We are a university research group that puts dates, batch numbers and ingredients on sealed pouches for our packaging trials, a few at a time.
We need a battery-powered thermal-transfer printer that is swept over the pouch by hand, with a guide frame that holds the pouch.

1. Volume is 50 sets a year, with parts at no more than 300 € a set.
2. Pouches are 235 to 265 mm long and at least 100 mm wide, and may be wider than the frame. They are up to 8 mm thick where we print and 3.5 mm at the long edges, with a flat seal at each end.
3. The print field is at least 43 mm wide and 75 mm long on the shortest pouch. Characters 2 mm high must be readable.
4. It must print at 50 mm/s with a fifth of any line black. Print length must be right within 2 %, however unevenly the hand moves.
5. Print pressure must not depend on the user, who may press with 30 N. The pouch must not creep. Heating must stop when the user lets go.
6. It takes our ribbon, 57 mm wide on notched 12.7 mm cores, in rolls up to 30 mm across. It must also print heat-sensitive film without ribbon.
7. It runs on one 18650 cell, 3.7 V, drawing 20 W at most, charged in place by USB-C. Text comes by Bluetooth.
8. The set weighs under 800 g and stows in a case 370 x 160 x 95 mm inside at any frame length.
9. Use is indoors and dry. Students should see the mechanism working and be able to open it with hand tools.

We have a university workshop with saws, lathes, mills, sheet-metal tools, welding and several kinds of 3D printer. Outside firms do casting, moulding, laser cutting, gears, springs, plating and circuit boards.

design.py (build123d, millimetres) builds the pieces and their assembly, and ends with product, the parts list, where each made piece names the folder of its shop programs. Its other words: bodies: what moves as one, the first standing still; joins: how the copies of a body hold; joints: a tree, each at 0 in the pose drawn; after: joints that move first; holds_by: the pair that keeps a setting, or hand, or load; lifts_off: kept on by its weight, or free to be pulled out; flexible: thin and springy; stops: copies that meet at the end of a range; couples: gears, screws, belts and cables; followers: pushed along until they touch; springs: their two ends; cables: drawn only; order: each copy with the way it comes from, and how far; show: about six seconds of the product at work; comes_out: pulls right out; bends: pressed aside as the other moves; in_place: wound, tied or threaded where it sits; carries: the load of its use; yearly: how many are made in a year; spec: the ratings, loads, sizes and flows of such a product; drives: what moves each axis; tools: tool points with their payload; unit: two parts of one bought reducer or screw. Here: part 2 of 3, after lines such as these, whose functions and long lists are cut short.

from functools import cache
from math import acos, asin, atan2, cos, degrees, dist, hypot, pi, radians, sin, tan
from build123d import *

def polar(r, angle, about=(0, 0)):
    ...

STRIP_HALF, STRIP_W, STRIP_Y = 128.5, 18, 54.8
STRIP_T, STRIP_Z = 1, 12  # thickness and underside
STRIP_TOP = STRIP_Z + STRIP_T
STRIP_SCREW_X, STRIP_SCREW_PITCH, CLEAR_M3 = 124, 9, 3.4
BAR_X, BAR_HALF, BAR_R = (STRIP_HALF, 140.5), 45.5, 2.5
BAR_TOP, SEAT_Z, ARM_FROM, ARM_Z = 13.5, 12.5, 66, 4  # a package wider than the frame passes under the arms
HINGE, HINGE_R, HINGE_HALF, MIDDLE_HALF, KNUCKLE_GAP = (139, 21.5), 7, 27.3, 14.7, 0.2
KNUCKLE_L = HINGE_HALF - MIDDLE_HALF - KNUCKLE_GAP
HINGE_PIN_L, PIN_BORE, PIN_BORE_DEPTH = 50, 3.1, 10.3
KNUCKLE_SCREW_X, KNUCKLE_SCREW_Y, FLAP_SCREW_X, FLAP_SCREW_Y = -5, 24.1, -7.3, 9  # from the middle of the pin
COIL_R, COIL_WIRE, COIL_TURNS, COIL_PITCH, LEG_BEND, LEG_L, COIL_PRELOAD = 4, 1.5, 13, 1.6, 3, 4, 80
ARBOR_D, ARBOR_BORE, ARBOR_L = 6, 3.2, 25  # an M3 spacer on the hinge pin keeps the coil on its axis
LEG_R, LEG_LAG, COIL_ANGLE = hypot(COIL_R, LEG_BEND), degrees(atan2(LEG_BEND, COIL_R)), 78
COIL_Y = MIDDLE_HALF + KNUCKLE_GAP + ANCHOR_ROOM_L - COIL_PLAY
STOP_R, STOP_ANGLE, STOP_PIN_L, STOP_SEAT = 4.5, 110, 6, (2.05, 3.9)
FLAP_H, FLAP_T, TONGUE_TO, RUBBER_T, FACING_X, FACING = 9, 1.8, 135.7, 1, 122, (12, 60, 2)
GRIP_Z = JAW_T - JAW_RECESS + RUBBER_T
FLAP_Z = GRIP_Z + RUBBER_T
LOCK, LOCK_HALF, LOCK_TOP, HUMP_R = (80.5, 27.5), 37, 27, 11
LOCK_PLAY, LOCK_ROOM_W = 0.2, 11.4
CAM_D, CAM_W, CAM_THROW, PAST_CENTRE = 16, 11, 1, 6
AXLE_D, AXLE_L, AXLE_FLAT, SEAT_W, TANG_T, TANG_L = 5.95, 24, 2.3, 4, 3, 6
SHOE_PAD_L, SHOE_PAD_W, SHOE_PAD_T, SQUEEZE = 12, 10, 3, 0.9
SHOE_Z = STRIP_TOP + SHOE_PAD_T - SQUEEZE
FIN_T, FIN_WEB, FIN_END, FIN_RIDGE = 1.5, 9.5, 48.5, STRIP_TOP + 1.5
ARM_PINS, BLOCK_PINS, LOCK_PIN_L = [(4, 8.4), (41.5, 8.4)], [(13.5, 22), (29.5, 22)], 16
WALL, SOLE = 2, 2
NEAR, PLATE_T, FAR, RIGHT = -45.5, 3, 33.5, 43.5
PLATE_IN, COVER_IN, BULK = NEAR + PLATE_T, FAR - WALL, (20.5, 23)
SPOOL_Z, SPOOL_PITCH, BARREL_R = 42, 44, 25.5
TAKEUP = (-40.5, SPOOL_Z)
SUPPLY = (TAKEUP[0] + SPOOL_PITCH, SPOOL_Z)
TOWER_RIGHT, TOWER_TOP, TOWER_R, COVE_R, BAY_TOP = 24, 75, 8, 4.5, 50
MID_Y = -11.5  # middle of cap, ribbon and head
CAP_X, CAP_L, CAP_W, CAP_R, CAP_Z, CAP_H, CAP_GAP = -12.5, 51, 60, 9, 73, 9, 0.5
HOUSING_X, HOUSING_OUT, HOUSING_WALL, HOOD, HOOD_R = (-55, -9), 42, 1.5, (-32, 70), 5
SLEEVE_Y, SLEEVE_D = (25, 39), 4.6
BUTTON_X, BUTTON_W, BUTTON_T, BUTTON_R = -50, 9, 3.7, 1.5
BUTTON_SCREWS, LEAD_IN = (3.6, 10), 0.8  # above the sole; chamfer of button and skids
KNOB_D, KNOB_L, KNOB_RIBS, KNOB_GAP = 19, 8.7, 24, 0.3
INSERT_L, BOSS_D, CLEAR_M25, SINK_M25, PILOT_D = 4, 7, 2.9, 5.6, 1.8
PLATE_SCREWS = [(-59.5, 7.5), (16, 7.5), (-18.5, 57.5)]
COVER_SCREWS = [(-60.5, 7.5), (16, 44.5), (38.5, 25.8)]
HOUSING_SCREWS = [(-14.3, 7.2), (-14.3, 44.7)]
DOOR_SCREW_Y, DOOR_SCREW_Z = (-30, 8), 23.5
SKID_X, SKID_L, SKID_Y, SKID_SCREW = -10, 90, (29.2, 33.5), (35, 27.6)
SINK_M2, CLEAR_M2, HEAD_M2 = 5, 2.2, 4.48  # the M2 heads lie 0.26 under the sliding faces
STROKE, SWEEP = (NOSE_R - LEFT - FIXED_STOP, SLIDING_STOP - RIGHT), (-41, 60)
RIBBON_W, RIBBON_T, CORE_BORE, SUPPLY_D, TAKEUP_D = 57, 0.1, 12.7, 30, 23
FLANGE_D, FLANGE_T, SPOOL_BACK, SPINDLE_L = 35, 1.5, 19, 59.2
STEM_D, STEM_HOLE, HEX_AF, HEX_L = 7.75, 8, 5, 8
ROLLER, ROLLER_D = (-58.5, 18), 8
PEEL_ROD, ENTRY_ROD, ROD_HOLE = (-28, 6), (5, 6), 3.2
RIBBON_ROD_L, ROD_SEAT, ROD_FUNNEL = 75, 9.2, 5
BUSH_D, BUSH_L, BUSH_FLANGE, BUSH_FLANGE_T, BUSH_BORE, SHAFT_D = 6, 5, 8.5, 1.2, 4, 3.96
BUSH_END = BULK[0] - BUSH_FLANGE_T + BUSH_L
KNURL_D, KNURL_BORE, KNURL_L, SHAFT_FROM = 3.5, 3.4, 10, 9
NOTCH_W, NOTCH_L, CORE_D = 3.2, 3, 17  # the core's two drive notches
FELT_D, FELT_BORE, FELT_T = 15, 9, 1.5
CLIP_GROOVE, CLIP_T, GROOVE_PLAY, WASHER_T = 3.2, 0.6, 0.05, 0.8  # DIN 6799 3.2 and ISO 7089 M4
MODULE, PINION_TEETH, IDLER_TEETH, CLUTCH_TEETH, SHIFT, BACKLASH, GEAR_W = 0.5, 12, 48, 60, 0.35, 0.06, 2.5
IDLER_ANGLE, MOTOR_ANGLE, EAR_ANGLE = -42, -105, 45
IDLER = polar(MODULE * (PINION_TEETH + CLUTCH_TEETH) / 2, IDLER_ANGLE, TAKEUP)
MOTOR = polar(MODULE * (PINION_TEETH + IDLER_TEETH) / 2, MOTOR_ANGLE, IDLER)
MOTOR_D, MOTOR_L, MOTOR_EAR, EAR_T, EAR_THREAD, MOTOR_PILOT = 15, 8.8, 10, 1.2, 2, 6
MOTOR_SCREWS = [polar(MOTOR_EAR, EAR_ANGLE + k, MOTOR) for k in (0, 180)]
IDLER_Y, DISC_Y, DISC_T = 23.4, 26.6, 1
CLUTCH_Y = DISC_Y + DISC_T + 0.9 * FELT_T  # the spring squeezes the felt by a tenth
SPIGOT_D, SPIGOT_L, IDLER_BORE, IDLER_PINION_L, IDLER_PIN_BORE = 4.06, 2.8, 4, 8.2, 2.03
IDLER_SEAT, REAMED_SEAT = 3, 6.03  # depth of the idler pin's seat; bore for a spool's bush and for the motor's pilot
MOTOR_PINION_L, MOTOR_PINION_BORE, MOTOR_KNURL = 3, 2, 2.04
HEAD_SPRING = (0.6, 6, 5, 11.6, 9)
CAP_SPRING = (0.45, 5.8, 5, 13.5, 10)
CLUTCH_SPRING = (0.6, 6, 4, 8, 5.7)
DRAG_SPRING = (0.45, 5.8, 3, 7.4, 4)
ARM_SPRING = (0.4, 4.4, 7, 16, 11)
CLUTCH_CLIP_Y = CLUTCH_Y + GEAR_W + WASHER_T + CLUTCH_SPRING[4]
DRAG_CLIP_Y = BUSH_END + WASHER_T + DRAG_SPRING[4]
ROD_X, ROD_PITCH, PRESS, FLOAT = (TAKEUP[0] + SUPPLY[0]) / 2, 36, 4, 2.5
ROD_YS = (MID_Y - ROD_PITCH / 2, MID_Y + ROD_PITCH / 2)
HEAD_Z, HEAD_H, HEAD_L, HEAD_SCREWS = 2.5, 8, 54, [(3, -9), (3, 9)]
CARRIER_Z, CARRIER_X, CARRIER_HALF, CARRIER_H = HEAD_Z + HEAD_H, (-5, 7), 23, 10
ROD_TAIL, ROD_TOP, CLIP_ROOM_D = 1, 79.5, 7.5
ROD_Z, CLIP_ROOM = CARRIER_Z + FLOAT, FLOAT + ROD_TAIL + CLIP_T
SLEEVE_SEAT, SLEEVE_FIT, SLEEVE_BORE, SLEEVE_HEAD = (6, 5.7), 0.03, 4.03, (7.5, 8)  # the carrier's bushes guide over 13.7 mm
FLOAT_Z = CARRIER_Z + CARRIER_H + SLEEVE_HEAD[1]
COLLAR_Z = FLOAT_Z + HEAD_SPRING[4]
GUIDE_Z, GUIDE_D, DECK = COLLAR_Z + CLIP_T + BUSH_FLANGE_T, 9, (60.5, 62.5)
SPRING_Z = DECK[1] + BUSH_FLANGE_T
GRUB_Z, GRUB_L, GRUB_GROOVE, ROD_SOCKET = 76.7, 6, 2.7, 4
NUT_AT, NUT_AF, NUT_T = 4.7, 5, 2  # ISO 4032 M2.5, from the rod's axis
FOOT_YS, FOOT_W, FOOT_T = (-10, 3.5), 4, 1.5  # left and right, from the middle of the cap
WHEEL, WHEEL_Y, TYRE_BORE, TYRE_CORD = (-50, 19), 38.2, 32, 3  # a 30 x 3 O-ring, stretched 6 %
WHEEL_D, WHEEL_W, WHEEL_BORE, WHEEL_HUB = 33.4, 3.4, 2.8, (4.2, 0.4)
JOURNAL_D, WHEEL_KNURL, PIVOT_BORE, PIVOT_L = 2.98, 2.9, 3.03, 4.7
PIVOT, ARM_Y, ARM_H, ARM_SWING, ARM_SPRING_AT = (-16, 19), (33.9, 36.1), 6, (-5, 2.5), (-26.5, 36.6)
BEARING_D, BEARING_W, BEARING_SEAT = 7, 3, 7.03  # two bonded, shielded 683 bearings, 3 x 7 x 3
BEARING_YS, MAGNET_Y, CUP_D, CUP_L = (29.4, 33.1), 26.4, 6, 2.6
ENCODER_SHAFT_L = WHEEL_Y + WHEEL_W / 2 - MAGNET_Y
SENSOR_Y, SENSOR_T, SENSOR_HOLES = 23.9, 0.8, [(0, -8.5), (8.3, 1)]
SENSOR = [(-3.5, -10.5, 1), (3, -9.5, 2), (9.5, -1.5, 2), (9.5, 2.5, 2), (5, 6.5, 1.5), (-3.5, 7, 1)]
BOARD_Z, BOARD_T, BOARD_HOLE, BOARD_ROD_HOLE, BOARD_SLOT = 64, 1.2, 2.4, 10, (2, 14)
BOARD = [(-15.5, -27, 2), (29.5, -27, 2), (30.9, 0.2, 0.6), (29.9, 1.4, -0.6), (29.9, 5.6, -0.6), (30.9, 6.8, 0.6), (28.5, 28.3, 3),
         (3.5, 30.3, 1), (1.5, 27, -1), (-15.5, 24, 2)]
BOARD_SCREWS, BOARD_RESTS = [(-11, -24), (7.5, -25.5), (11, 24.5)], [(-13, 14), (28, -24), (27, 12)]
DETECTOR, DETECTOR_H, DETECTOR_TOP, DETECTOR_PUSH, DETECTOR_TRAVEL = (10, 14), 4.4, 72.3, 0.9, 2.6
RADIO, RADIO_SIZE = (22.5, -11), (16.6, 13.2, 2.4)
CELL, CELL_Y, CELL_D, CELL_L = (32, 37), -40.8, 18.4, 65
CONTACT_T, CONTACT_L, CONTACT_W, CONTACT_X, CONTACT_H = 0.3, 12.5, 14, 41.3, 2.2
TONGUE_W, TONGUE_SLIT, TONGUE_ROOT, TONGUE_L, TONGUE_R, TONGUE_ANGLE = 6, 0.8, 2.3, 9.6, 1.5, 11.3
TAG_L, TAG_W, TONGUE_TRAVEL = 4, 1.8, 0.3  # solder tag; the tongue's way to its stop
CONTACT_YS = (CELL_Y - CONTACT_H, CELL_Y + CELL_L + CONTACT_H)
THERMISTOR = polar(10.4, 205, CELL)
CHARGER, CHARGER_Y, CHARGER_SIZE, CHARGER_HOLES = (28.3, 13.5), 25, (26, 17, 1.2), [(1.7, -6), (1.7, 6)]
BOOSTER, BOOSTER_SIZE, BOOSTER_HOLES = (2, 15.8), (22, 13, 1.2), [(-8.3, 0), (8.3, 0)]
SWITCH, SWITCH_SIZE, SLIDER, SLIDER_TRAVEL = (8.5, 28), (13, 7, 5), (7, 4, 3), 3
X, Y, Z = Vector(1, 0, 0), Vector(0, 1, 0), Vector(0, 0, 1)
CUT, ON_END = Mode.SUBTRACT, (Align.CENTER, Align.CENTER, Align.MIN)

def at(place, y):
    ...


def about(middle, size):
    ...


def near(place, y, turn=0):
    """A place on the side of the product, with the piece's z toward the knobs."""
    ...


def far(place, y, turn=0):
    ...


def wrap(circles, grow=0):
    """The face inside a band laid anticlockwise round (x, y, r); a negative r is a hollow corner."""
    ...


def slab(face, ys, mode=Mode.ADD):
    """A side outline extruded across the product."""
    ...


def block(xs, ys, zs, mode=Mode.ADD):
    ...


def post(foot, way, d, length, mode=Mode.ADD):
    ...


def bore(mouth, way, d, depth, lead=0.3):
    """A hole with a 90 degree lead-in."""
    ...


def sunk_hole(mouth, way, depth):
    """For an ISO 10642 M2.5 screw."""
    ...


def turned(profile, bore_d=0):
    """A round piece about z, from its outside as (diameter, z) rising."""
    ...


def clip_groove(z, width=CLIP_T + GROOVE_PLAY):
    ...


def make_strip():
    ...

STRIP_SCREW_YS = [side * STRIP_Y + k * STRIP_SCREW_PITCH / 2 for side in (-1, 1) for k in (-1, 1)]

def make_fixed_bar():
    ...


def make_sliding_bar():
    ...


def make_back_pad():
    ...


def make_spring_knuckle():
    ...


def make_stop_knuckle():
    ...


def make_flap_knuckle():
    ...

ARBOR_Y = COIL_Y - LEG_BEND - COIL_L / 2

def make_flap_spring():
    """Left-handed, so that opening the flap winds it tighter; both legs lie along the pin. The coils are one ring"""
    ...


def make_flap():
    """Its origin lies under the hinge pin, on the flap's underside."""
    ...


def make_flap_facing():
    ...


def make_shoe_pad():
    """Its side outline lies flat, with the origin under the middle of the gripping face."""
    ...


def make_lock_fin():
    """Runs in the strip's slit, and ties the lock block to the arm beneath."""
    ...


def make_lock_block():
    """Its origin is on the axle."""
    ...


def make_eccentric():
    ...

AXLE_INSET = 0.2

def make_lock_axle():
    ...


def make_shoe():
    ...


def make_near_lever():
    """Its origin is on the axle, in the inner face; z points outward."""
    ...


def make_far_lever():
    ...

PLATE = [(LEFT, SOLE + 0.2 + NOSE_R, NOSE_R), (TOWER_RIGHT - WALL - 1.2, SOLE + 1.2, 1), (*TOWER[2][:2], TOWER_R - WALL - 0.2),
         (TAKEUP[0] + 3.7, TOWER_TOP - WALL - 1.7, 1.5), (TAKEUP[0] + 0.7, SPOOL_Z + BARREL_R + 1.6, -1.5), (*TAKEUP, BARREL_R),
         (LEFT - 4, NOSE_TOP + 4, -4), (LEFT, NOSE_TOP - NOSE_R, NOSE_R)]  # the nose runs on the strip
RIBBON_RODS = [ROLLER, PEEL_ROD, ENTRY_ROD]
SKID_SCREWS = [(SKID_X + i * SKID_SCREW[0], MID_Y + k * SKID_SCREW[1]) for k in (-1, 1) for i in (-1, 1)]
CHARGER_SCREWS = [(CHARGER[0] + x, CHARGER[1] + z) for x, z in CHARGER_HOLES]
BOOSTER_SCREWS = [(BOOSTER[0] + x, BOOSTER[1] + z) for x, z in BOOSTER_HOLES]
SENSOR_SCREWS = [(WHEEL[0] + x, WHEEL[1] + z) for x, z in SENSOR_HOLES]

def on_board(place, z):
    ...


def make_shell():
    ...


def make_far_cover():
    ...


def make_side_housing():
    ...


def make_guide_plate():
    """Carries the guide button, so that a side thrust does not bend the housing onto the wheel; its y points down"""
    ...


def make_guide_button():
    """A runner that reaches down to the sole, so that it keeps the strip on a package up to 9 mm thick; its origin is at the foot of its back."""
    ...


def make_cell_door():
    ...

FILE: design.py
def make_side_plate():
    with BuildPart() as plate:
        extrude(wrap(PLATE), amount=PLATE_T)
        with Locations(TAKEUP, SUPPLY):
            Hole(STEM_HOLE / 2)
        for place in RIBBON_RODS:
            bore((*place, 0), Z, ROD_HOLE, PLATE_T, (ROD_FUNNEL - ROD_HOLE) / 2)
        for place in PLATE_SCREWS:
            sunk_hole((*place, PLATE_T), -Z, PLATE_T)
    return plate.part


SKID_R = (SKID_Y[1] - SKID_Y[0]) / 2
SKID_END = [(SKID_SCREW[0] - 7, SKID_Y[0] - 2, -2), (*SKID_SCREW, 4), (SKID_L / 2 - SKID_R, SKID_Y[1] - SKID_R, SKID_R)]
SKID = [*SKID_END, *[(-x, y, r) for x, y, r in SKID_END[::-1]]]


def make_skid():
    """Its origin is on the sliding face, in the middle of the print band; the chamfer rides over seams and wrinkles."""
    with BuildPart() as skid:
        extrude(wrap(SKID), amount=SOLE)
        chamfer(skid.edges().group_by(Axis.Z)[0], LEAD_IN)
        for side in (-1, 1):
            bore((side * SKID_SCREW[0], SKID_SCREW[1], 0), Z, CLEAR_M2, SOLE, (SINK_M2 - CLEAR_M2) / 2)
    return skid.part


def make_cap():
    """Its origin is in the middle of the skirt's rim."""
    rod_x, ceiling = ROD_X - CAP_X, CAP_H - WALL
    tube_z = SPRING_Z + PRESS - CAP_Z  # the tubes land on the bushes and end the travel
    with BuildPart() as cap:
        with BuildSketch():
            RectangleRounded(CAP_L, CAP_W, CAP_R)
        extrude(amount=CAP_H)
        fillet(cap.edges().group_by(Axis.Z)[-1], 2.5)
        with BuildSketch():
            RectangleRounded(CAP_L - 2 * WALL, CAP_W - 2 * WALL, CAP_R - WALL)
        extrude(amount=ceiling, mode=CUT)
        for side in (-1, 1):
            y = side * ROD_PITCH / 2
            post((rod_x, y, ceiling), -Z, 9, ceiling - tube_z)
            block(about(rod_x, NUT_AF + 4), (y, side * (CAP_W / 2 - 1)), (0, ceiling))
            bore((rod_x, y, tube_z), Z, 6.6, CAP_SPRING[4] - PRESS, 0)
            post((rod_x, y, ROD_TOP - CAP_Z), -Z, ROD_SOCKET, CAP_H, CUT)
            post((rod_x, y, GRUB_Z - CAP_Z), side * Y, CLEAR_M25, CAP_W / 2, CUT)
            block(about(rod_x, NUT_AF + 0.3), about(y + side * (NUT_AT + NUT_T / 2 - 0.1), NUT_T + 0.2), (0, GRUB_Z + 3 - CAP_Z), CUT)  # the nut's pocket
        for side, y in zip((-1, 1), FOOT_YS):  # they meet the deck if the cap is leant on at one edge
            block((side * CAP_L / 2, side * (CAP_L / 2 - FOOT_T)), about(y, FOOT_W), (DECK[1] + PRESS + 0.3 - CAP_Z, 0))
        pad_z = DETECTOR_TOP + PRESS - DETECTOR_PUSH - CAP_Z
        post((rod_x + DETECTOR[0], DETECTOR[1], pad_z), Z, 5, ceiling - pad_z)  # works the detector switch
    return cap.part


# Spools and ribbon

CHEEK_Y = PLATE_IN + 0.3


def make_knob():
    stem = CHEEK_Y - NEAR + KNOB_GAP
    with BuildPart() as knob:
        Cylinder(KNOB_D / 2, KNOB_L, align=ON_END)
        fillet(knob.edges().sort_by(Axis.Z)[-1], 2)
        chamfer(knob.edges().sort_by(Axis.Z)[0], 0.6)
        with BuildSketch():
            with PolarLocations(KNOB_D / 2, KNOB_RIBS):
                SlotOverall(2.4, 1.2)
        extrude(amount=KNOB_L, mode=CUT)
        post((0, 0, 0), -Z, STEM_D, stem)
        with BuildSketch(Plane.XY.offset(-stem)):  # drives the spindle
            RegularPolygon(HEX_AF / 2, 6, major_radius=False)
        extrude(amount=-HEX_L)
        chamfer(knob.edges().group_by(Axis.Z)[0], 0.6)
    return knob.part


def make_cheek():
    with BuildPart() as cheek:
        with BuildSketch():
            Circle(FLANGE_D / 2)
            RegularPolygon(HEX_AF / 2 + 0.05, 6, major_radius=False, mode=CUT)
        extrude(amount=FLANGE_T + 0.2)
    return cheek.part


def make_spindle():
    mandrel = CORE_BORE - 0.4
    with BuildPart() as spindle:
        add(turned([(FLANGE_D, 0), (FLANGE_D, FLANGE_T), (mandrel, FLANGE_T), (mandrel, SPINDLE_L - 1), (mandrel - 2, SPINDLE_L)]))
        with BuildSketch(Plane.XY.offset(FLANGE_T)):  # three ribs centre the core and two lugs drive it
            with PolarLocations(CORE_BORE / 2 - 1.05, 3):
                Circle(1)
        extrude(amount=SPINDLE_L - 8)
        block(about(0, NOTCH_W - 0.6), about(0, CORE_D - 1), (FLANGE_T, FLANGE_T + NOTCH_L))
        bore((0, 0, 0), Z, KNURL_BORE, SPINDLE_L)
        post((0, 0, SPOOL_BACK - SHAFT_FROM + 2), Z, HEX_AF, SPINDLE_L, CUT)
        with BuildSketch(Plane.XY.offset(SPINDLE_L)):
            RegularPolygon(HEX_AF / 2 + 0.15, 6, major_radius=False)
        extrude(amount=-HEX_L, mode=CUT)
        bore((0, 0, SPINDLE_L), -Z, HEX_AF + 0.2, 1.6, 1.5)  # funnel for the knob's hexagon
    return spindle.part


ROLLER_L = RIBBON_W + 5
GUIDE_ROLLER = [(ROLLER_D - 1, 0), (ROLLER_D, 0.5), (ROLLER_D, ROLLER_L - 0.5), (ROLLER_D - 1, ROLLER_L)]


def make_guide_roller():
    return turned(GUIDE_ROLLER, ROD_HOLE)


BUSH = [(BUSH_FLANGE, 0), (BUSH_FLANGE, BUSH_FLANGE_T), (BUSH_D, BUSH_FLANGE_T), (BUSH_D, BUSH_L - 0.3), (BUSH_D - 0.6, BUSH_L)]


def make_bush():
    return turned(BUSH, BUSH_BORE)


def shaft_from(profile):
    """Both spool shafts begin with the knurl that holds the spindle."""
    return [(KNURL_D - 0.8, 0), (KNURL_D, 0.4), (KNURL_D, KNURL_L), (SHAFT_D, KNURL_L), *[(d, y - SHAFT_FROM) for d, y in profile]]


TAKEUP_SHAFT = shaft_from([(SHAFT_D, BUSH_END + 0.1), (BUSH_D, BUSH_END + 0.1), (BUSH_D, DISC_Y), (FELT_D, DISC_Y), (FELT_D, DISC_Y + DISC_T),
                           (FELT_BORE - 0.2, DISC_Y + DISC_T), (FELT_BORE - 0.2, CLUTCH_Y - 0.6), (SHAFT_D, CLUTCH_Y - 0.6),
                           *clip_groove(CLUTCH_CLIP_Y - GROOVE_PLAY), (SHAFT_D, CLUTCH_CLIP_Y + 1.4), (SHAFT_D - 0.6, CLUTCH_CLIP_Y + 1.7)])
SUPPLY_SHAFT = shaft_from([*clip_groove(DRAG_CLIP_Y - GROOVE_PLAY), (SHAFT_D, DRAG_CLIP_Y + 1.4), (SHAFT_D - 0.6, DRAG_CLIP_Y + 1.7)])


def make_take_up_shaft():
    return turned(TAKEUP_SHAFT)


def make_supply_shaft():
    return turned(SUPPLY_SHAFT)


def make_felt_washer():
    return ring(FELT_D, FELT_BORE, FELT_T)


# Gears

def tip_d(teeth, shift):
    return MODULE * (teeth + 2 + 2 * shift)


def gear_outline(teeth, shift):
    """Involute teeth of 20 degrees, the first on the x axis."""
    pitch, involute = MODULE * teeth / 2, lambda a: tan(a) - a
    base, tip, root = pitch * cos(radians(20)), tip_d(teeth, shift) / 2, pitch - MODULE * (1.25 - shift)
    thick = MODULE * (pi / 2 + 2 * shift * tan(radians(20))) - BACKLASH
    half = lambda r: degrees(thick / 2 / pitch + involute(radians(20)) - involute(acos(min(base / r, 1))))
    radii = [root + (tip - root) * k / 4 for k in range(5)]
    with BuildSketch() as gear:
        with BuildLine():
            for k in range(teeth):
                middle, following = 360 * k / teeth, 360 * (k + 1) / teeth
                Spline(*[polar(r, middle - half(r)) for r in radii])
                RadiusArc(polar(tip, middle - half(tip)), polar(tip, middle + half(tip)), -tip)
                Spline(*[polar(r, middle + half(r)) for r in radii[::-1]])
                RadiusArc(polar(root, middle + half(root)), polar(root, following - half(root)), -root)
        make_face()
    return gear.sketch


SPIGOT = [(SPIGOT_D, IDLER_PINION_L - SPIGOT_L), (SPIGOT_D, IDLER_PINION_L - 0.3), (SPIGOT_D - 0.6, IDLER_PINION_L)]


def spur_gear(teeth, shift, width, bore_d, spigot=()):
    with BuildPart() as gear:
        extrude(gear_outline(teeth, shift), amount=width, dir=Z)
        if spigot:
            add(turned(spigot))
        Hole(bore_d / 2)
    return gear.part


def make_clutch_gear():
    return spur_gear(CLUTCH_TEETH, -SHIFT, GEAR_W, BUSH_BORE)


def make_idler_wheel():
    return spur_gear(IDLER_TEETH, -SHIFT, GEAR_W, IDLER_BORE)


def make_idler_pinion():
    return spur_gear(PINION_TEETH, SHIFT, IDLER_PINION_L - SPIGOT_L, IDLER_PIN_BORE, SPIGOT)


def make_motor_pinion():
    return spur_gear(PINION_TEETH, SHIFT, MOTOR_PINION_L, MOTOR_PINION_BORE)


# Plunger

ROD_L = ROD_TOP - ROD_Z
PLUNGER_ROD = [(SHAFT_D - 0.6, 0), (SHAFT_D, 0.3), *clip_groove(ROD_TAIL), *clip_groove(COLLAR_Z - GROOVE_PLAY - ROD_Z),
               *clip_groove(GRUB_Z - GRUB_GROOVE / 2 - ROD_Z, GRUB_GROOVE), (SHAFT_D, ROD_L - 0.3), (SHAFT_D - 0.6, ROD_L)]


def make_plunger_rod():
    return turned(PLUNGER_ROD)


CARRIER = [(CARRIER_X[0] + 2, 2 - CARRIER_HALF, 2), (CARRIER_X[1] - 2, 2 - CARRIER_HALF, 2),
           (CARRIER_X[1] - 2, CARRIER_HALF - 2, 2), (CARRIER_X[0] + 2, CARRIER_HALF - 2, 2)]


def make_head_carrier():
    with BuildPart() as carrier:
        extrude(wrap(CARRIER), amount=CARRIER_H)
        for y in about(0, ROD_PITCH):
            post((0, y, 0), Z, CLIP_ROOM_D, CLIP_ROOM, CUT)
            bore((0, y, CARRIER_H), -Z, SLEEVE_SEAT[0], CARRIER_H)
        with Locations(*HEAD_SCREWS):
            Hole(CLEAR_M25 / 2)
    return carrier.part


CARRIER_BUSH = [(SLEEVE_HEAD[0], 0), (SLEEVE_HEAD[0], SLEEVE_HEAD[1]), (SLEEVE_SEAT[0] + SLEEVE_FIT, SLEEVE_HEAD[1]),
                (SLEEVE_SEAT[0] + SLEEVE_FIT, SLEEVE_HEAD[1] + SLEEVE_SEAT[1] - 0.3), (SLEEVE_SEAT[0] - 0.6, SLEEVE_HEAD[1] + SLEEVE_SEAT[1])]


def make_carrier_bush():
    return turned(CARRIER_BUSH, SLEEVE_BORE)


def coil(spring):
    wire, outside, _, _, fitted = spring
    return ring(outside, outside - 2 * wire, fitted)


def make_head_spring():
    return coil(HEAD_SPRING)


def make_cap_spring():
    return coil(CAP_SPRING)


def make_clutch_spring():
    return coil(CLUTCH_SPRING)


def make_drag_spring():
    return coil(DRAG_SPRING)


def make_arm_spring():
    return coil(ARM_SPRING)


# Encoder

def make_encoder_arm():
    """Its origin is on the wheel's axis, level with the middle of the frame."""
    reach, hub_from = PIVOT[0] - WHEEL[0], BEARING_YS[0]
    spring = (ARM_SPRING_AT[0] - WHEEL[0], ARM_SPRING_AT[1], ARM_H / 2)
    with BuildPart() as arm:
        post((0, hub_from, 0), Y, 10, ARM_Y[1] - hub_from)
        block((0, reach), ARM_Y, about(0, ARM_H))
        post((reach, FAR + 0.2, 0), Y, 8, PIVOT_L)
        block(about(spring[0], 5.6), (ARM_Y[0], spring[1] + 2.8), (0, ARM_H / 2))
        post(spring, Z, 3.2, 1.5)
        for hole in SENSOR_HOLES:
            slab(wrap([(0, 0, 4), (*hole, 2.7)]), (hub_from, COVER_IN - 0.3))
            post(at(hole, SENSOR_Y + SENSOR_T), Y, 5, hub_from - SENSOR_Y)
            bore(at(hole, SENSOR_Y + SENSOR_T), Y, PILOT_D, COVER_IN - SENSOR_Y)
        bore((0, hub_from, 0), Y, BEARING_SEAT, BEARING_W)
        bore((0, ARM_Y[1], 0), -Y, BEARING_SEAT, BEARING_W)
        post((0, hub_from, 0), Y, 5.8, ARM_Y[1] - hub_from, CUT)
        bore((reach, FAR + 0.2, 0), Y, PIVOT_BORE, PIVOT_L)
    return arm.part


ENCODER_SHAFT = [(CUP_D, 0), (CUP_D, CUP_L), (WHEEL_HUB[0], CUP_L), (WHEEL_HUB[0], BEARING_YS[0] - MAGNET_Y), (JOURNAL_D, BEARING_YS[0] - MAGNET_Y),
                 (JOURNAL_D, ARM_Y[1] - MAGNET_Y - 0.3), (WHEEL_KNURL, ARM_Y[1] - MAGNET_Y), (WHEEL_KNURL, ENCODER_SHAFT_L - 0.3), (WHEEL_KNURL - 0.6, ENCODER_SHAFT_L)]
MAGNET_D, MAGNET_T, MAGNET_SEAT = 4, 1.5, (4.1, 2)  # the magnet is poled across its diameter and lies on the floor of its seat


def make_encoder_shaft():
    with BuildPart() as shaft:
        add(turned(ENCODER_SHAFT))
        post((0, 0, 0), Z, *MAGNET_SEAT, CUT)
    return shaft.part


ENCODER_WHEEL = [(WHEEL_D, 0), (WHEEL_D, WHEEL_W), (WHEEL_HUB[0], WHEEL_W), (WHEEL_HUB[0], WHEEL_W + WHEEL_HUB[1])]


def make_encoder_wheel():
    with BuildPart() as wheel:
        add(turned(ENCODER_WHEEL, WHEEL_BORE))
        with Locations((0, 0, WHEEL_W / 2)):
            Torus((TYRE_BORE + TYRE_CORD) / 2, TYRE_CORD / 2, mode=CUT)
    return wheel.part


# Boards and contacts

def make_controller_board():
    with BuildPart() as board:
        with BuildSketch():
            add(wrap(BOARD))
            with GridLocations(0, ROD_PITCH, 1, 2):
                Circle(BOARD_ROD_HOLE / 2, mode=CUT)
            SlotOverall(BOARD_SLOT[1], BOARD_SLOT[0], rotation=90, mode=CUT)
            with Locations(*BOARD_SCREWS):
                Circle(BOARD_HOLE / 2, mode=CUT)
        extrude(amount=BOARD_T)
    return board.part


def make_encoder_board():
    """Its parts face the magnet, so that its y points down."""
    with BuildPart() as board:
        with BuildSketch():
            add(wrap([(x, -z, r) for x, z, r in SENSOR[::-1]]))
            with Locations(*[(x, -z) for x, z in SENSOR_HOLES]):
                Circle(BOARD_HOLE / 2, mode=CUT)
        extrude(amount=SENSOR_T)
    return board.part


def contact_blank(tongue):
    """Spine, two rails, the solder tag and the tongue, which reaches that far from the spine's edge."""
    slit_y = TONGUE_W / 2 + TONGUE_SLIT / 2
    with BuildSketch() as blank:
        Rectangle(CONTACT_L, CONTACT_W, align=(Align.MAX, Align.CENTER))
        with Locations((-TONGUE_ROOT, 0)):
            Rectangle(CONTACT_L, TONGUE_W + 2 * TONGUE_SLIT, align=(Align.MAX, Align.CENTER), mode=CUT)
            with Locations((0, -slit_y), (0, slit_y)):
                Circle(TONGUE_SLIT / 2, mode=CUT)
        Rectangle(tongue, TONGUE_W, align=(Align.MAX, Align.CENTER))
        with Locations((-CONTACT_L, TONGUE_W / 2 + TONGUE_SLIT)):
            Rectangle(TAG_L, TAG_W, align=(Align.MAX, Align.MIN))
    return blank.sketch


def make_cell_contact():
    centre = (-TONGUE_ROOT, CONTACT_T + TONGUE_R)
    with BuildPart() as contact:
        extrude(contact_blank(TONGUE_ROOT), amount=CONTACT_T, dir=Z)
        with BuildSketch(Plane.XZ):
            with BuildLine():
                inner = CenterArc(centre, TONGUE_R, 270, -TONGUE_ANGLE)
                outer = CenterArc(centre, TONGUE_R + CONTACT_T, 270, -TONGUE_ANGLE)
                run = Vector(polar(TONGUE_L, 180 - TONGUE_ANGLE))
                Polyline(inner @ 1, inner @ 1 + run, outer @ 1 + run, outer @ 1)
                Line(inner @ 0, outer @ 0)
            make_face()
        extrude(amount=TONGUE_W / 2, both=True)
    return contact.part


# Bought parts

def ring(outside, inside, length):
    return turned([(outside, 0), (outside, length)], inside)


def dowel(d, length):
    return turned([(0.8 * d, 0), (d, 0.1 * d), (d, length - 0.1 * d), (0.8 * d, length)])


def pan_screw(d, length, head_d, head_h, point=0):
    tip = [(0.2 * d, -length), (d, point - length)] if point else [(0.76 * d, -length), (d, 0.12 * d - length)]
    with BuildPart() as screw:
        add(turned([*tip, (d, 0), (head_d, 0), (head_d, head_h)]))
        fillet(screw.edges().sort_by(Axis.Z)[-1], 0.5 * head_h)
        with BuildSketch(Plane.XY.offset(head_h)):
            Rectangle(d, 0.25 * d)
            Rectangle(0.25 * d, d)
        extrude(amount=-0.6 * head_h, mode=CUT)
    return screw.part


def socket_screw(profile, key):
    with BuildPart() as screw:
        add(turned(profile))
        with BuildSketch():
            RegularPolygon(key / 2, 6, major_radius=False)
        extrude(amount=-0.8 * key, mode=CUT)
    return screw.part

def sunk_screw(d, length):
    return socket_screw([(0.8 * d, -length), (d, 0.1 * d - length), (d, -0.62 * d), (2.24 * d, 0)], 0.6 * d)


def set_screw(d, length):
    return socket_screw([(0.76 * d, -length), (d, 0.12 * d - length), (d, 0)], d / 2)


def make_cap_nut():
    with BuildPart() as nut:
        with BuildSketch():
            RegularPolygon(NUT_AF / 2, 6, major_radius=False)
            Circle(2.5 / 2, mode=CUT)
        extrude(amount=NUT_T)
    return nut.part


def insert(d, length):
    return turned([(d + 1, -length), (d + 1, 0)], d)


def make_e_clip():
    with BuildPart() as clip:
        with BuildSketch():
            Circle(7 / 2)
            Circle(CLIP_GROOVE / 2, mode=CUT)
            Polygon((0, -1.35), (4, -1.45), (4, 1.45), (0, 1.35), align=None, mode=CUT)
        extrude(amount=CLIP_T)
    return clip.part


def make_tyre():
    with BuildPart() as tyre:
        Torus((TYRE_BORE + TYRE_CORD) / 2, TYRE_CORD / 2)
    return tyre.part


def make_print_head():
    """Its origin is on the heater line, the lowest edge of the sloping ceramic."""
    with BuildPart() as head:
        slab(wrap([(0, 1, 1), (14, 5.2, 0), (14, HEAD_H, 0), (-4.5, HEAD_H, 0), (-4.5, 5, 0)]), about(0, HEAD_L))
        block((8.5, 13), (-7, 7), (HEAD_H, HEAD_H + 2))  # socket of the flat cable
        for place in HEAD_SCREWS:
            post((*place, HEAD_H), -Z, 2.5, 5, CUT)
    return head.part


def ribbon_roll(d):
    with BuildPart() as roll:
        add(ring(d, CORE_BORE, RIBBON_W))
        block(about(0, NOTCH_W), about(0, CORE_D), (0, NOTCH_L), CUT)
    return roll.part


def make_ribbon():
    way = [(*ROLLER, ROLLER_D / 2), (*PEEL_ROD, 1.5), (ROD_X, HEAD_Z + 1, 1), (*ENTRY_ROD, 1.5), (*SUPPLY, SUPPLY_D / 2), (*TAKEUP, TAKEUP_D / 2)]
    with BuildPart() as ribbon:
        slab(wrap(way, RIBBON_T), about(0, RIBBON_W))
        slab(wrap(way), about(0, RIBBON_W), CUT)
        block((TAKEUP[0], SUPPLY[0]), about(0, RIBBON_W), (SPOOL_Z, TOWER_TOP), CUT)
    return ribbon.part


def make_stepper():
    with BuildPart() as motor:
        post((0, 0, 0), -Z, MOTOR_D, MOTOR_L)
        with BuildSketch():
            SlotCenterToCenter(2 * MOTOR_EAR, 5, rotation=-EAR_ANGLE)
        extrude(amount=-EAR_T)
        post((0, 0, 0), Z, MOTOR_PILOT, 1.5)
        block((6.5, 10.5), (-1.5, 1.5), (-6.5, -2))  # terminals
        post((0, 0, 1.5), -Z, 2.06, MOTOR_L + 0.5, CUT)
        post((0, 0, -1.5), -Z, 7.4, 5.8, CUT)
        for k in (0, 180):
            post((*polar(MOTOR_EAR, k - EAR_ANGLE), 0), -Z, 3.4, EAR_THREAD)
            post((*polar(MOTOR_EAR, k - EAR_ANGLE), 0), -Z, 2, EAR_THREAD, CUT)
    return motor.part


def make_stepper_rotor():
    """The end of its shaft is knurled for the pinion."""
    seat = IDLER_Y - BULK[0]
    return turned([(2, 1.05 - MOTOR_L), (2, -7.2), (7, -7.2), (7, -1.6), (2, -1.6), (2, seat), (MOTOR_KNURL, seat), (MOTOR_KNURL, seat + MOTOR_PINION_L)])


def make_cell():
    return turned([(17.6, 0), (CELL_D, 0.5), (CELL_D, 63.3), (17.6, 63.8), (6.6, 63.8), (6.6, CELL_L)])


CHARGER_SOCKETS = [(-6.7, -0.7), (-11.7, -7.7)]  # keyed, for the cell and for its thermistor


def make_charger():
    length, width, thick = CHARGER_SIZE
    with BuildPart() as charger:
        Box(length, width, thick, align=ON_END)
        with Locations(*CHARGER_HOLES):
            Hole(BOARD_HOLE / 2)
        block((-8, -4), (0, 4), (thick, thick + 2))  # coil
        for xs in CHARGER_SOCKETS:
            block(xs, (-width / 2, 5 - width / 2), (thick, thick + 2))
        with BuildSketch(Plane.YZ.offset(length / 2)):  # USB-C socket
            with Locations((0, thick + 1.55)):
                SlotOverall(8.9, 3.2)
        extrude(amount=-7.3)
        with BuildSketch(Plane.YZ.offset(length / 2)):
            with Locations((0, thick + 1.55)):
                SlotOverall(8.3, 2.6)
        extrude(amount=-6.2, mode=CUT)
    return charger.part


def make_booster():
    thick = BOOSTER_SIZE[2]
    with BuildPart() as booster:
        Box(*BOOSTER_SIZE, align=ON_END)
        with Locations(*BOOSTER_HOLES):
            Hole(BOARD_HOLE / 2)
        block((-5, 2), (-3.5, 3.5), (thick, thick + 3))  # coil
    return booster.part


def make_power_switch():
    length, width, depth = SWITCH_SIZE
    with BuildPart() as switch:
        block(about(0, length), about(0, width), (-depth, 0))
        block(about(0, SLIDER[0] + SLIDER_TRAVEL), about(0, SLIDER[1] + 0.1), (-2.5, 0), CUT)
        block(about(0, SLIDER[0] + SLIDER_TRAVEL), about(0, SLIDER[1] + 1.6), (-2.5, -0.9), CUT)
        for x in (-3, 3):
            block(about(x, 0.6), (-1, 1), (-depth - 2.5, -depth))
    return switch.part


def make_power_slider():
    with BuildPart() as slider:
        block(about(0, SLIDER[0]), about(0, SLIDER[1]), (-1, SLIDER[2]))
        block(about(0, SLIDER[0]), about(0, SLIDER[1] + 1.5), (-2.45, -0.95))
    return slider.part


def make_bluetooth_module():
    """Its antenna lies beside the shield, at the edge of the controller, which has no copper there."""
    length, width, thick = RADIO_SIZE
    with BuildPart() as radio:
        Box(length, width, 0.8, align=ON_END)
        block((0.5 - length / 2, length / 2 - 5.5), about(0, width - 1), (0.8, thick))  # shield
    return radio.part


def make_detector_switch():
    with BuildPart() as switch:
        Box(5, 5, DETECTOR_H, align=ON_END)
        post((0, 0, 0.4), Z, 3.1, DETECTOR_H - 1, CUT)
        post((0, 0, 0.4), Z, 2.1, DETECTOR_H, CUT)
    return switch.part


def make_detector_plunger():
    top = DETECTOR_TOP - BOARD_Z - BOARD_T
    return turned([(3, 0.4 + DETECTOR_TRAVEL), (3, DETECTOR_H - 0.6), (2, DETECTOR_H - 0.6), (2, top - 0.3), (1.4, top)])


if __name__ == "__main__":
    ENDS = [Rot(Z=180), Rot(Z=0)]  # left, right
    SIDES = (-1, 1)  # near, far
    SPOOLS = (TAKEUP, SUPPLY)
    DOWN, RIGHTWARD = Rot(180, 0, 0), Rot(0, 90, 0)
    CAM_CENTRE = polar(CAM_THROW, 270 - PAST_CENTRE, LOCK)
    LEVER_Y = STRIP_Y + STRIP_W / 2 + LOCK_PLAY
    AXLE_Y = STRIP_Y - STRIP_W / 2 + AXLE_INSET
    GRUB_TOP = polar(AXLE_FLAT + 4, 90 - PAST_CENTRE, LOCK)
    SPRING_SEAT = (*ARM_SPRING_AT, WHEEL[1] + ARM_H / 2)

    strip, back_pad, flap, facing = make_strip(), make_back_pad(), make_flap(), make_flap_facing()
    spring_knuckle, stop_knuckle, flap_knuckle, flap_spring = make_spring_knuckle(), make_stop_knuckle(), make_flap_knuckle(), make_flap_spring()
    fin, lock_block, eccentric, axle, shoe, shoe_pad = make_lock_fin(), make_lock_block(), make_eccentric(), make_lock_axle(), make_shoe(), make_shoe_pad()
    knob, cheek, spindle, bush, felt, skid = make_knob(), make_cheek(), make_spindle(), make_bush(), make_felt_washer(), make_skid()
    rod, clip, contact, small_insert = make_plunger_rod(), make_e_clip(), make_cell_contact(), insert(2.5, INSERT_L)
    cover_screw, washer = sunk_screw(2.5, 6), ring(9, 4.3, WASHER_T)

    assembly = Compound(children=[
        Pos(0, 0, 0) * ENDS[0] * make_fixed_bar(),  # Fixed bar-1
        Pos(0, 0, 0) * make_sliding_bar(),  # Sliding bar-1
        *[Pos(0, side * STRIP_Y, STRIP_Z) * strip for side in SIDES],  # Strip
        *[Pos(-STRIP_SCREW_X, y, STRIP_Z) * insert(3, 5) for y in STRIP_SCREW_YS],  # Strip insert
        *[Pos(-STRIP_SCREW_X, y, STRIP_TOP) * pan_screw(3, 6, 5.6, 2.4) for y in STRIP_SCREW_YS],  # Strip screw
        *[end * Pos(BAR_X[1], 0, 0) * back_pad for end in ENDS],  # Back pad
        *[end * near(HINGE, HINGE_HALF) * spring_knuckle for end in ENDS],  # Spring knuckle
        *[end * near(HINGE, KNUCKLE_L - HINGE_HALF) * stop_knuckle for end in ENDS],  # Stop knuckle
        *[end * near(HINGE, MIDDLE_HALF) * flap_knuckle for end in ENDS],  # Flap knuckle
        *[end * near(HINGE, HINGE_PIN_L / 2) * dowel(3, HINGE_PIN_L) for end in ENDS],  # Hinge pin
        *[end * near(polar(STOP_R, STOP_ANGLE, HINGE), STOP_SEAT[1] + 0.1 - MIDDLE_HALF) * dowel(2, STOP_PIN_L) for end in ENDS],  # Stop pin
        *[end * near(HINGE, ARBOR_Y + ARBOR_L / 2) * ring(ARBOR_D, ARBOR_BORE, ARBOR_L) for end in ENDS],  # Spring arbor
        *[end * near(HINGE, COIL_Y, COIL_ANGLE) * flap_spring for end in ENDS],  # Flap spring
        *[end * Pos(HINGE[0] + KNUCKLE_SCREW_X, y, SEAT_Z - 7) * DOWN * pan_screw(3, 12, 5.6, 2.4) for end in ENDS for y in about(0, 2 * KNUCKLE_SCREW_Y)],  # Knuckle screw
        *[end * Pos(HINGE[0], 0, FLAP_Z) * flap for end in ENDS],  # Flap
        *[end * Pos(FACING_X, 0, z) * facing for z in (GRIP_Z, GRIP_Z - RUBBER_T) for end in ENDS],  # Flap facing
        *[end * Pos(HINGE[0] + FLAP_SCREW_X, side * FLAP_SCREW_Y, FLAP_Z) * DOWN * sunk_screw(2.5, 14) for end in ENDS for side in SIDES],  # Flap screw
        *[near((LOCK[0], 0), side * STRIP_Y + FIN_T / 2) * fin for side in SIDES],  # Lock fin
        *[Pos(at(LOCK, side * STRIP_Y)) * lock_block for side in SIDES],  # Lock block
        *[near((LOCK[0] + x, z), side * STRIP_Y + LOCK_PIN_L / 2) * dowel(3, LOCK_PIN_L) for side in SIDES for x, z in ARM_PINS + BLOCK_PINS],  # Lock pin
        *[Pos(LOCK[0], side * STRIP_Y, SHOE_Z) * shoe for side in SIDES],  # Shoe
        *[near((LOCK[0], SHOE_Z - SHOE_PAD_T), side * STRIP_Y + SHOE_PAD_W / 2) * shoe_pad for side in SIDES],  # Shoe pad
        *[near(CAM_CENTRE, side * STRIP_Y + CAM_W / 2, -PAST_CENTRE) * eccentric for side in SIDES],  # Eccentric
        near(LOCK, -AXLE_Y, -PAST_CENTRE) * axle,  # Lock axle-1
        far(LOCK, AXLE_Y, 180 + PAST_CENTRE) * axle,  # Lock axle-2
        *[Pos(at(GRUB_TOP, side * STRIP_Y)) * Rot(Y=PAST_CENTRE) * set_screw(3, 4) for side in SIDES],  # Eccentric screw
        near(LOCK, -LEVER_Y) * make_near_lever(),  # Near lever-1
        near(LOCK, LEVER_Y) * make_far_lever(),  # Far lever-1

        Pos(0, 0, 0) * make_shell(),  # Shell-1
        Pos(0, 0, 0) * make_far_cover(),  # Far cover-1
        Pos(0, 0, 0) * make_side_housing(),  # Side housing-1
        Pos(0, 0, 0) * make_cell_door(),  # Cell door-1
        near((0, 0), PLATE_IN) * make_side_plate(),  # Side plate-1
        far((0, 0), HOUSING_OUT - HOUSING_WALL) * make_guide_plate(),  # Guide plate-1
        Pos(BUTTON_X, HOUSING_OUT, SOLE) * make_guide_button(),  # Guide button-1
        *[far((BUTTON_X, SOLE + z), HOUSING_OUT + BUTTON_T - (SINK_M2 - HEAD_M2) / 2) * sunk_screw(2, 5) for z in BUTTON_SCREWS],  # Button screw
        far(HOOD, SLEEVE_Y[0]) * ring(SLEEVE_D, 2.7, SLEEVE_Y[1] - SLEEVE_Y[0]),  # Hood sleeve-1
        *[near(place, PLATE_IN) * small_insert for place in PLATE_SCREWS],  # Insert
        *[far(place, COVER_IN) * small_insert for place in COVER_SCREWS + HOUSING_SCREWS],  # Insert
        far(HOOD, SLEEVE_Y[0]) * small_insert,  # Insert
        *[Pos(RIGHT - WALL, y, DOOR_SCREW_Z) * RIGHTWARD * small_insert for y in DOOR_SCREW_Y],  # Insert
        *[near(place, NEAR) * sunk_screw(2.5, 8) for place in PLATE_SCREWS],  # Plate screw
        *[far(place, FAR) * cover_screw for place in COVER_SCREWS],  # Cover screw
        *[Pos(RIGHT, y, DOOR_SCREW_Z) * RIGHTWARD * cover_screw for y in DOOR_SCREW_Y],  # Cover screw
        *[far(place, HOUSING_OUT) * sunk_screw(2.5, 14) for place in HOUSING_SCREWS],  # Housing screw
        far(HOOD, HOUSING_OUT) * sunk_screw(2.5, 20),  # Hood screw-1
        *[Pos(SKID_X, MID_Y, 0) * end * skid for end in ENDS],  # Skid
        *[Pos(x, y, SOLE) * DOWN * insert(2, INSERT_L) for x, y in SKID_SCREWS],  # Skid insert
        *[Pos(x, y, (SINK_M2 - HEAD_M2) / 2) * DOWN * sunk_screw(2, 6) for x, y in SKID_SCREWS],  # Skid screw

        *[far(place, BULK[0] - BUSH_FLANGE_T) * bush for place in SPOOLS],  # Bush
        *[Pos(ROD_X, y, GUIDE_Z - BUSH_FLANGE_T) * bush for y in ROD_YS],  # Bush
        *[Pos(ROD_X, y, SPRING_Z) * DOWN * bush for y in ROD_YS],  # Bush
        *[near(place, SPOOL_BACK) * spindle for place in SPOOLS],  # Spindle
        *[far(place, CHEEK_Y) * cheek for place in SPOOLS],  # Cheek
        *[near(place, NEAR - KNOB_GAP) * knob for place in SPOOLS],  # Knob
        far(TAKEUP, SHAFT_FROM) * make_take_up_shaft(),  # Take-up shaft-1
        far(SUPPLY, SHAFT_FROM) * make_supply_shaft(),  # Supply shaft-1
        far(TAKEUP, DISC_Y + DISC_T) * felt,  # Felt washer-1
        far(SUPPLY, SPOOL_BACK) * felt,  # Felt washer-2
        far(TAKEUP, CLUTCH_Y + GEAR_W) * washer,  # Washer-1
        far(SUPPLY, BUSH_END) * washer,  # Washer-2
        far(SUPPLY, BUSH_END + WASHER_T) * make_drag_spring(),  # Drag spring-1
        far(TAKEUP, CLUTCH_CLIP_Y - CLUTCH_SPRING[4]) * make_clutch_spring(),  # Clutch spring-1
        far(TAKEUP, CLUTCH_CLIP_Y, 180) * clip,  # E-clip-1
        far(SUPPLY, DRAG_CLIP_Y) * clip,  # E-clip-2
        near(TAKEUP, CLUTCH_Y + GEAR_W, IDLER_ANGLE) * make_clutch_gear(),  # Clutch gear-1
        near(IDLER, IDLER_Y + GEAR_W + IDLER_PINION_L - SPIGOT_L, IDLER_ANGLE + 180 + 180 / PINION_TEETH) * make_idler_pinion(),  # Idler pinion-1
        near(IDLER, IDLER_Y + GEAR_W, MOTOR_ANGLE) * make_idler_wheel(),  # Idler wheel-1
        near(MOTOR, IDLER_Y + MOTOR_PINION_L, MOTOR_ANGLE + 180 + 180 / PINION_TEETH) * make_motor_pinion(),  # Motor pinion-1
        far(IDLER, BULK[1] - IDLER_SEAT) * dowel(2, 14),  # Idler pin-1
        far(MOTOR, BULK[0], 0) * make_stepper(),  # Stepper-1
        far(MOTOR, BULK[0]) * make_stepper_rotor(),  # Stepper rotor-1
        *[far(place, BULK[1]) * sunk_screw(2, 5) for place in MOTOR_SCREWS],  # Motor screw
        *[near(place, BULK[0] + ROD_SEAT) * dowel(3, RIBBON_ROD_L) for place in RIBBON_RODS],  # Ribbon rod
        near(ROLLER, (PLATE_IN + BULK[0] + ROLLER_L) / 2) * make_guide_roller(),  # Guide roller-1
        near(TAKEUP, MID_Y + RIBBON_W / 2) * ribbon_roll(TAKEUP_D),  # Take-up roll-1
        near(SUPPLY, MID_Y + RIBBON_W / 2) * ribbon_roll(SUPPLY_D),  # Supply roll-1
        Pos(0, MID_Y, 0) * make_ribbon(),  # Ribbon-1

        Pos(CAP_X, MID_Y, CAP_Z) * make_cap(),  # Cap-1
        *[face((ROD_X, GRUB_Z), y + side * (CLIP_GROOVE / 2 + GRUB_L)) * set_screw(2.5, GRUB_L) for face, y, side in zip((near, far), ROD_YS, SIDES)],  # Cap screw
        *[face((ROD_X, GRUB_Z), y + side * NUT_AT, 90) * make_cap_nut() for face, y, side in zip((near, far), ROD_YS, SIDES)],  # Cap nut
        *[Pos(ROD_X, y, ROD_Z) * rod for y in ROD_YS],  # Plunger rod
        *[Pos(ROD_X, y, z) * Rot(Z=180) * clip for z in (ROD_Z + ROD_TAIL, COLLAR_Z) for y in ROD_YS],  # E-clip
        *[Pos(ROD_X, y, SPRING_Z) * make_cap_spring() for y in ROD_YS],  # Cap spring
        *[Pos(ROD_X, y, FLOAT_Z) * make_head_spring() for y in ROD_YS],  # Head spring
        *[Pos(ROD_X, y, FLOAT_Z) * DOWN * make_carrier_bush() for y in ROD_YS],  # Carrier bush
        Pos(ROD_X, MID_Y, CARRIER_Z) * make_head_carrier(),  # Head carrier-1
        Pos(ROD_X, MID_Y, HEAD_Z) * make_print_head(),  # Print head-1
        *[Pos(on_board(place, CARRIER_Z + CARRIER_H)) * pan_screw(2.5, 14, 5, 2.1) for place in HEAD_SCREWS],  # Head screw

        Pos(at(WHEEL, 0)) * make_encoder_arm(),  # Encoder arm-1
        far(PIVOT, FAR - 5) * dowel(3, 12),  # Pivot pin-1
        Pos(SPRING_SEAT) * make_arm_spring(),  # Arm spring-1
        *[far(WHEEL, y) * ring(BEARING_D, 4.4, BEARING_W) for y in BEARING_YS],  # Outer ring
        *[far(WHEEL, y) * ring(4.3, 3, BEARING_W) for y in BEARING_YS],  # Inner ring
        far(WHEEL, MAGNET_Y) * make_encoder_shaft(),  # Encoder shaft-1
        far(WHEEL, MAGNET_Y + MAGNET_SEAT[1] - MAGNET_T) * turned([(MAGNET_D, 0), (MAGNET_D, MAGNET_T)]),  # Magnet-1
        near(WHEEL, WHEEL_Y + WHEEL_W / 2) * make_encoder_wheel(),  # Encoder wheel-1
        near(WHEEL, WHEEL_Y) * make_tyre(),  # Tyre-1
        far(WHEEL, SENSOR_Y) * make_encoder_board(),  # Encoder board-1
        *[near(place, SENSOR_Y) * pan_screw(2.2, 6.5, 4.2, 1.8, 1.8) for place in SENSOR_SCREWS],  # Board screw

        Pos(ROD_X, MID_Y, BOARD_Z) * make_controller_board(),  # Controller board-1
        *[Pos(on_board(place, BOARD_Z + BOARD_T)) * pan_screw(2.2, 6.5, 4.2, 1.8, 1.8) for place in BOARD_SCREWS],  # Board screw
        Pos(on_board(RADIO, BOARD_Z + BOARD_T)) * make_bluetooth_module(),  # Bluetooth module-1
        Pos(on_board(DETECTOR, BOARD_Z + BOARD_T)) * make_detector_switch(),  # Detector switch-1
        Pos(on_board(DETECTOR, BOARD_Z + BOARD_T)) * make_detector_plunger(),  # Detector plunger-1
        far(CHARGER, CHARGER_Y) * make_charger(),  # Charger-1
        far(BOOSTER, CHARGER_Y) * make_booster(),  # Booster-1
        *[far(place, CHARGER_Y + CHARGER_SIZE[2]) * pan_screw(2.2, 6.5, 4.2, 1.8, 1.8) for place in CHARGER_SCREWS + BOOSTER_SCREWS],  # Board screw
        far(SWITCH, COVER_IN) * make_power_switch(),  # Power switch-1
        far((SWITCH[0] - SLIDER_TRAVEL / 2, SWITCH[1]), COVER_IN) * make_power_slider(),  # Power slider-1
        far(THERMISTOR, BULK[0] - 0.5) * dowel(2.4, 4),  # Thermistor-1
        *[face((CONTACT_X, CELL[1]), y) * contact for face, y in zip((far, near), CONTACT_YS)],  # Cell contact
        far(CELL, CELL_Y) * make_cell(),  # Cell-1
    ])


def copies(piece, *numbers):
    return [f"{piece}-{n}" for n in numbers]


def made(name, material, finish, **more):
    return {name: {"folder": name.lower().replace(" ", "_").replace("-", "_"), "material": material, "finish": finish, **more}}


def put(names, way, travel):
    return {"put": names, "from": way, "travel": travel}


def hinge(name, on, moves, place, y, way=1, **more):
    return {"name": name, "type": "hinge", "on": on, "moves": moves, "at": at(place, y), "axis": Y * way, **more}


def legs(corners):
    return [(Vector(b[1:]) - Vector(a[1:])).normalized() for a, b in zip(corners, corners[1:])]


def lead(d, finish, *corners):
    """A cable from corner to corner, each (body, x, y, z), bent round at 3.5 diameters and 1.5 mm at least."""
    ways, radius = legs(corners), max(3.5 * d, 1.5)
    through = [[corners[0][0], corners[0][1:], ways[0]]]
    for (body, *spot), come, go in zip(corners[1:], ways, ways[1:]):
        back = radius * tan(radians(come.get_angle(go)) / 2)
        through += [[body, Vector(spot) - come * back, come], [body, Vector(spot) + go * back, go]]
    return {"d": d, "finish": finish, "through": [*through, [corners[-1][0], corners[-1][1:], ways[-1]]]}


def leads(d, colours, across, *corners, tails=None):
    """Cores side by side; after the last corner each may go its own way."""
    ways, cores = legs(corners), [[] for _ in colours]
    for (body, *spot), come, go in zip(corners, ways[:1] + ways, ways + ways[-1:]):
        mitre = (come + go).normalized()
        step = (across - come * (across.dot(mitre) / come.dot(mitre))) * 1.1 * d
        across -= mitre * 2 * across.dot(mitre)
        for k, core in enumerate(cores):
            core.append((body, *(Vector(spot) + step * (k - (len(cores) - 1) / 2))))
    return [lead(d, f"{colour} plastic", *core, *tail) for colour, core, tail in zip(colours, cores, tails or [()] * len(cores))]


def inside(*spots):
    return [("unit", *spot) for spot in spots]


PLUG_Z, PAD_Y, SOCKET_Z = BOARD_Z + BOARD_T + 1, CHARGER_Y + CHARGER_SIZE[2] + 0.7, CHARGER[1] + CHARGER_SIZE[1] / 2


def paid_out(d):
    """Degrees that a roll or roller turns in one sweep."""
    return degrees(2 * (SWEEP[1] - SWEEP[0]) / d)


def hinge_steps(n, inward):
    """The hinge is screwed to its bar with the spring slack; the last knuckle slides onto pin and leg turned up, and is wound down to its seat."""
    side = Y * (1 if n == 2 else -1)
    wind_up = {"at": Vector(at(HINGE, 0)) if n == 2 else Vector(-HINGE[0], 0, HINGE[1]), "axis": side, "angle": COIL_PRELOAD}
    return [{"group": f"hinge {n}", "steps": [
                {"put": [f"Flap knuckle-{n}"]}, put([f"Stop pin-{n}"], -side, 10), put([f"Flap-{n}"], -Z, 20),
                put([f"Flap facing-{n}"], -Z, 5), put(copies("Flap screw", 2 * n - 1, 2 * n), -Z, 20), put([f"Hinge pin-{n}"], side, 45),
                put([f"Spring arbor-{n}"], side, 40), put([f"Flap spring-{n}"], side, 40), put([f"Stop knuckle-{n}"], -side, 14)]},
            put([f"Back pad-{n}"], -inward, 8), put([f"Flap facing-{n + 2}"], Z, 15), put([f"@hinge {n}"], Z, 20), put([f"Knuckle screw-{2 * n - 1}"], -Z, 20),
            {**put([f"Spring knuckle-{n}"], side, 14), "turn": wind_up}, put([f"Knuckle screw-{2 * n}"], -Z, 20)]


def lock_steps(n, lever):
    outward = Y * (1 if n == 2 else -1)
    return [{"group": f"lock {n}", "steps": [
                {"put": [f"Lock block-{n}"]}, put([f"Eccentric-{n}"], -Z, 26), put([f"Lock axle-{n}"], outward, 22),
                put([f"Eccentric screw-{n}"], at(polar(1, 90 - PAST_CENTRE), 0), 12),
                put([f"Shoe-{n}"], -Z, 10), put([f"Shoe pad-{n}"], -Z, 5)]},
            put([f"Lock fin-{n}"], Z, 12), put(copies("Lock pin", 4 * n - 3, 4 * n - 2), outward, 20),
            put([f"@lock {n}"], Z, 16), put(copies("Lock pin", 4 * n - 1, 4 * n), outward, 20), put([lever], outward, 10)]


FROSTED, RED, DARK_STEEL, STEEL, BRIGHT = "frosted clear plastic", "#dc2f33 plastic", "#55565a brushed stainless steel", "stainless steel", "chrome"
RIBBON = "thermal transfer ribbon 57 mm, wax-resin, on notched 12.7 mm cores"
STEPPER = "PM stepper motor 15 mm, unipolar, 20 steps, 7.2 V 0.13 A, 2.7 mN m, ears with tapped M2 collars"
SLIDE_SWITCH, DETECTOR_SWITCH = "slide switch SPST 0.3 A 12 V, red slider", "detector switch 5 x 5, normally open, 0.4 mm to close and 2.6 mm travel, 0.1 A 12 V"

product = {
    "name": "Hand-swept thermal printer with guide frame",
    "yearly": 50,
    "pieces": {
        **made("Strip", "stainless spring steel 301", DARK_STEEL), **made("Lock fin", "stainless steel 304", STEEL),
        **made("Fixed bar", "resin", FROSTED), **made("Sliding bar", "resin", FROSTED), **made("Lock block", "resin", FROSTED),
        **made("Back pad", "PA12", RED), **made("Flap", "PA12", RED), **made("Shoe", "PA12", RED),
        **made("Near lever", "PA12", RED), **made("Far lever", "PA12", RED),
        **made("Spring knuckle", "aluminium 6061-T6", BRIGHT), **made("Stop knuckle", "aluminium 6061-T6", BRIGHT),
        **made("Flap knuckle", "aluminium 6061-T6", BRIGHT), **made("Flap spring", "spring steel", "nickel"),
        **made("Flap facing", "rubber NBR", "red rubber"), **made("Shoe pad", "rubber NBR", "red rubber"),
        **made("Eccentric", "aluminium 6061-T6", "aluminium"), **made("Lock axle", "stainless steel 303", STEEL),
        **made("Shell", "resin", FROSTED), **made("Far cover", "resin", FROSTED),
        **made("Side housing", "resin", FROSTED), **made("Cell door", "resin", FROSTED),
        **made("Side plate", "aluminium 5052-H32", "aluminium"), **made("Skid", "acetal (POM)", "white plastic"),
        **made("Guide plate", "aluminium 6061-T6", "aluminium"),
        **made("Guide button", "acetal (POM)", "black plastic"), **made("Cap", "PA12", RED), **made("Knob", "PA12", RED),
        **made("Cheek", "PA12", RED), **made("Spindle", "PA12", RED), **made("Guide roller", "acetal (POM)", "white plastic"),
        **made("Bush", "phosphor bronze", "bronze"), **made("Carrier bush", "phosphor bronze", "bronze"), **made("Felt washer", "felt", "white felt"),
        **made("Take-up shaft", "stainless steel 303", STEEL), **made("Supply shaft", "stainless steel 303", STEEL),
        **made("Clutch gear", "acetal (POM)", "white plastic"), **made("Idler wheel", "acetal (POM)", "white plastic"),
        **made("Idler pinion", "brass C360", "brass"), **made("Motor pinion", "acetal (POM)", "white plastic"),
        **made("Plunger rod", "stainless steel 303", STEEL), **made("Head carrier", "aluminium 6061-T6", "aluminium"),
        **made("Head spring", "spring steel", "nickel"), **made("Cap spring", "spring steel", "nickel"),
        **made("Clutch spring", "spring steel", "nickel"), **made("Drag spring", "spring steel", "nickel"), **made("Arm spring", "spring steel", "nickel"),
        **made("Encoder arm", "PA12", "white plastic"), **made("Encoder shaft", "stainless steel 303", STEEL),
        **made("Encoder wheel", "acetal (POM)", "black plastic"), **made("Cell contact", "stainless spring steel 301", "nickel", flexible=True),
        **made("Controller board", "FR4", "black plastic"), **made("Encoder board", "FR4", "black plastic"),
        "Strip insert": {"bought": "INSERT M3x5"}, "Insert": {"bought": "INSERT M2.5x4"},
        "Strip screw": {"bought": "ISO7045 M3x6"}, "Knuckle screw": {"bought": "ISO7045 M3x12"}, "Head screw": {"bought": "ISO7045 M2.5x14"},
        "Flap screw": {"bought": "ISO10642 M2.5x14"}, "Plate screw": {"bought": "ISO10642 M2.5x8"}, "Cover screw": {"bought": "ISO10642 M2.5x6"},
        "Housing screw": {"bought": "ISO10642 M2.5x14"}, "Hood screw": {"bought": "ISO10642 M2.5x20"}, "Motor screw": {"bought": "ISO10642 M2x5"},
        "Eccentric screw": {"bought": "ISO4026 M3x4"}, "Cap screw": {"bought": "ISO4026 M2.5x6"}, "Cap nut": {"bought": "ISO4032 M2.5"}, "Button screw": {"bought": "ISO10642 M2x5"},
        "Board screw": {"bought": "TAPPING 2.2x6.5"}, "Skid screw": {"bought": "ISO10642 M2x6"}, "Skid insert": {"bought": "INSERT M2x4"},
        "Lock pin": {"bought": "hardened stainless dowel pin, ISO 8734, 3 m6 x 16", "material": "stainless steel 420", "finish": STEEL, "grams": 0.9},
        "Stop pin": {"bought": "hardened stainless dowel pin, ISO 8734, 2 m6 x 6", "material": "stainless steel 420", "finish": STEEL, "grams": 0.15},
        "Hinge pin": {"bought": "ISO2338 3x50"},
        "Spring arbor": {"bought": "spacer sleeve 6 x 3.2 x 25", "material": "PA6", "finish": "white plastic", "grams": 0.6},
        "Idler pin": {"bought": "ISO2338 2x14"}, "Pivot pin": {"bought": "ISO2338 3x12"}, "Ribbon rod": {"bought": "ISO2338 3x75"},
        "Washer": {"bought": "ISO7089 M4"}, "E-clip": {"bought": "DIN6799 3.2"},
        "Outer ring": {"bought": "BEARING 683"}, "Inner ring": {"bought": "BEARING 683"},
        "Tyre": {"bought": "ORING 30x3"}, "Cell": {"bought": "CELL 18650", "finish": "#8fd07a plastic"},
        "Magnet": {"bought": "disc magnet 4 x 1.5, NdFeB N35, diametrically magnetised", "material": "NdFeB", "finish": "nickel", "grams": 0.14},
        "Hood sleeve": {"bought": "spacer sleeve 4.6 x 2.7 x 14", "material": "PA6", "finish": "black plastic", "grams": 0.2},
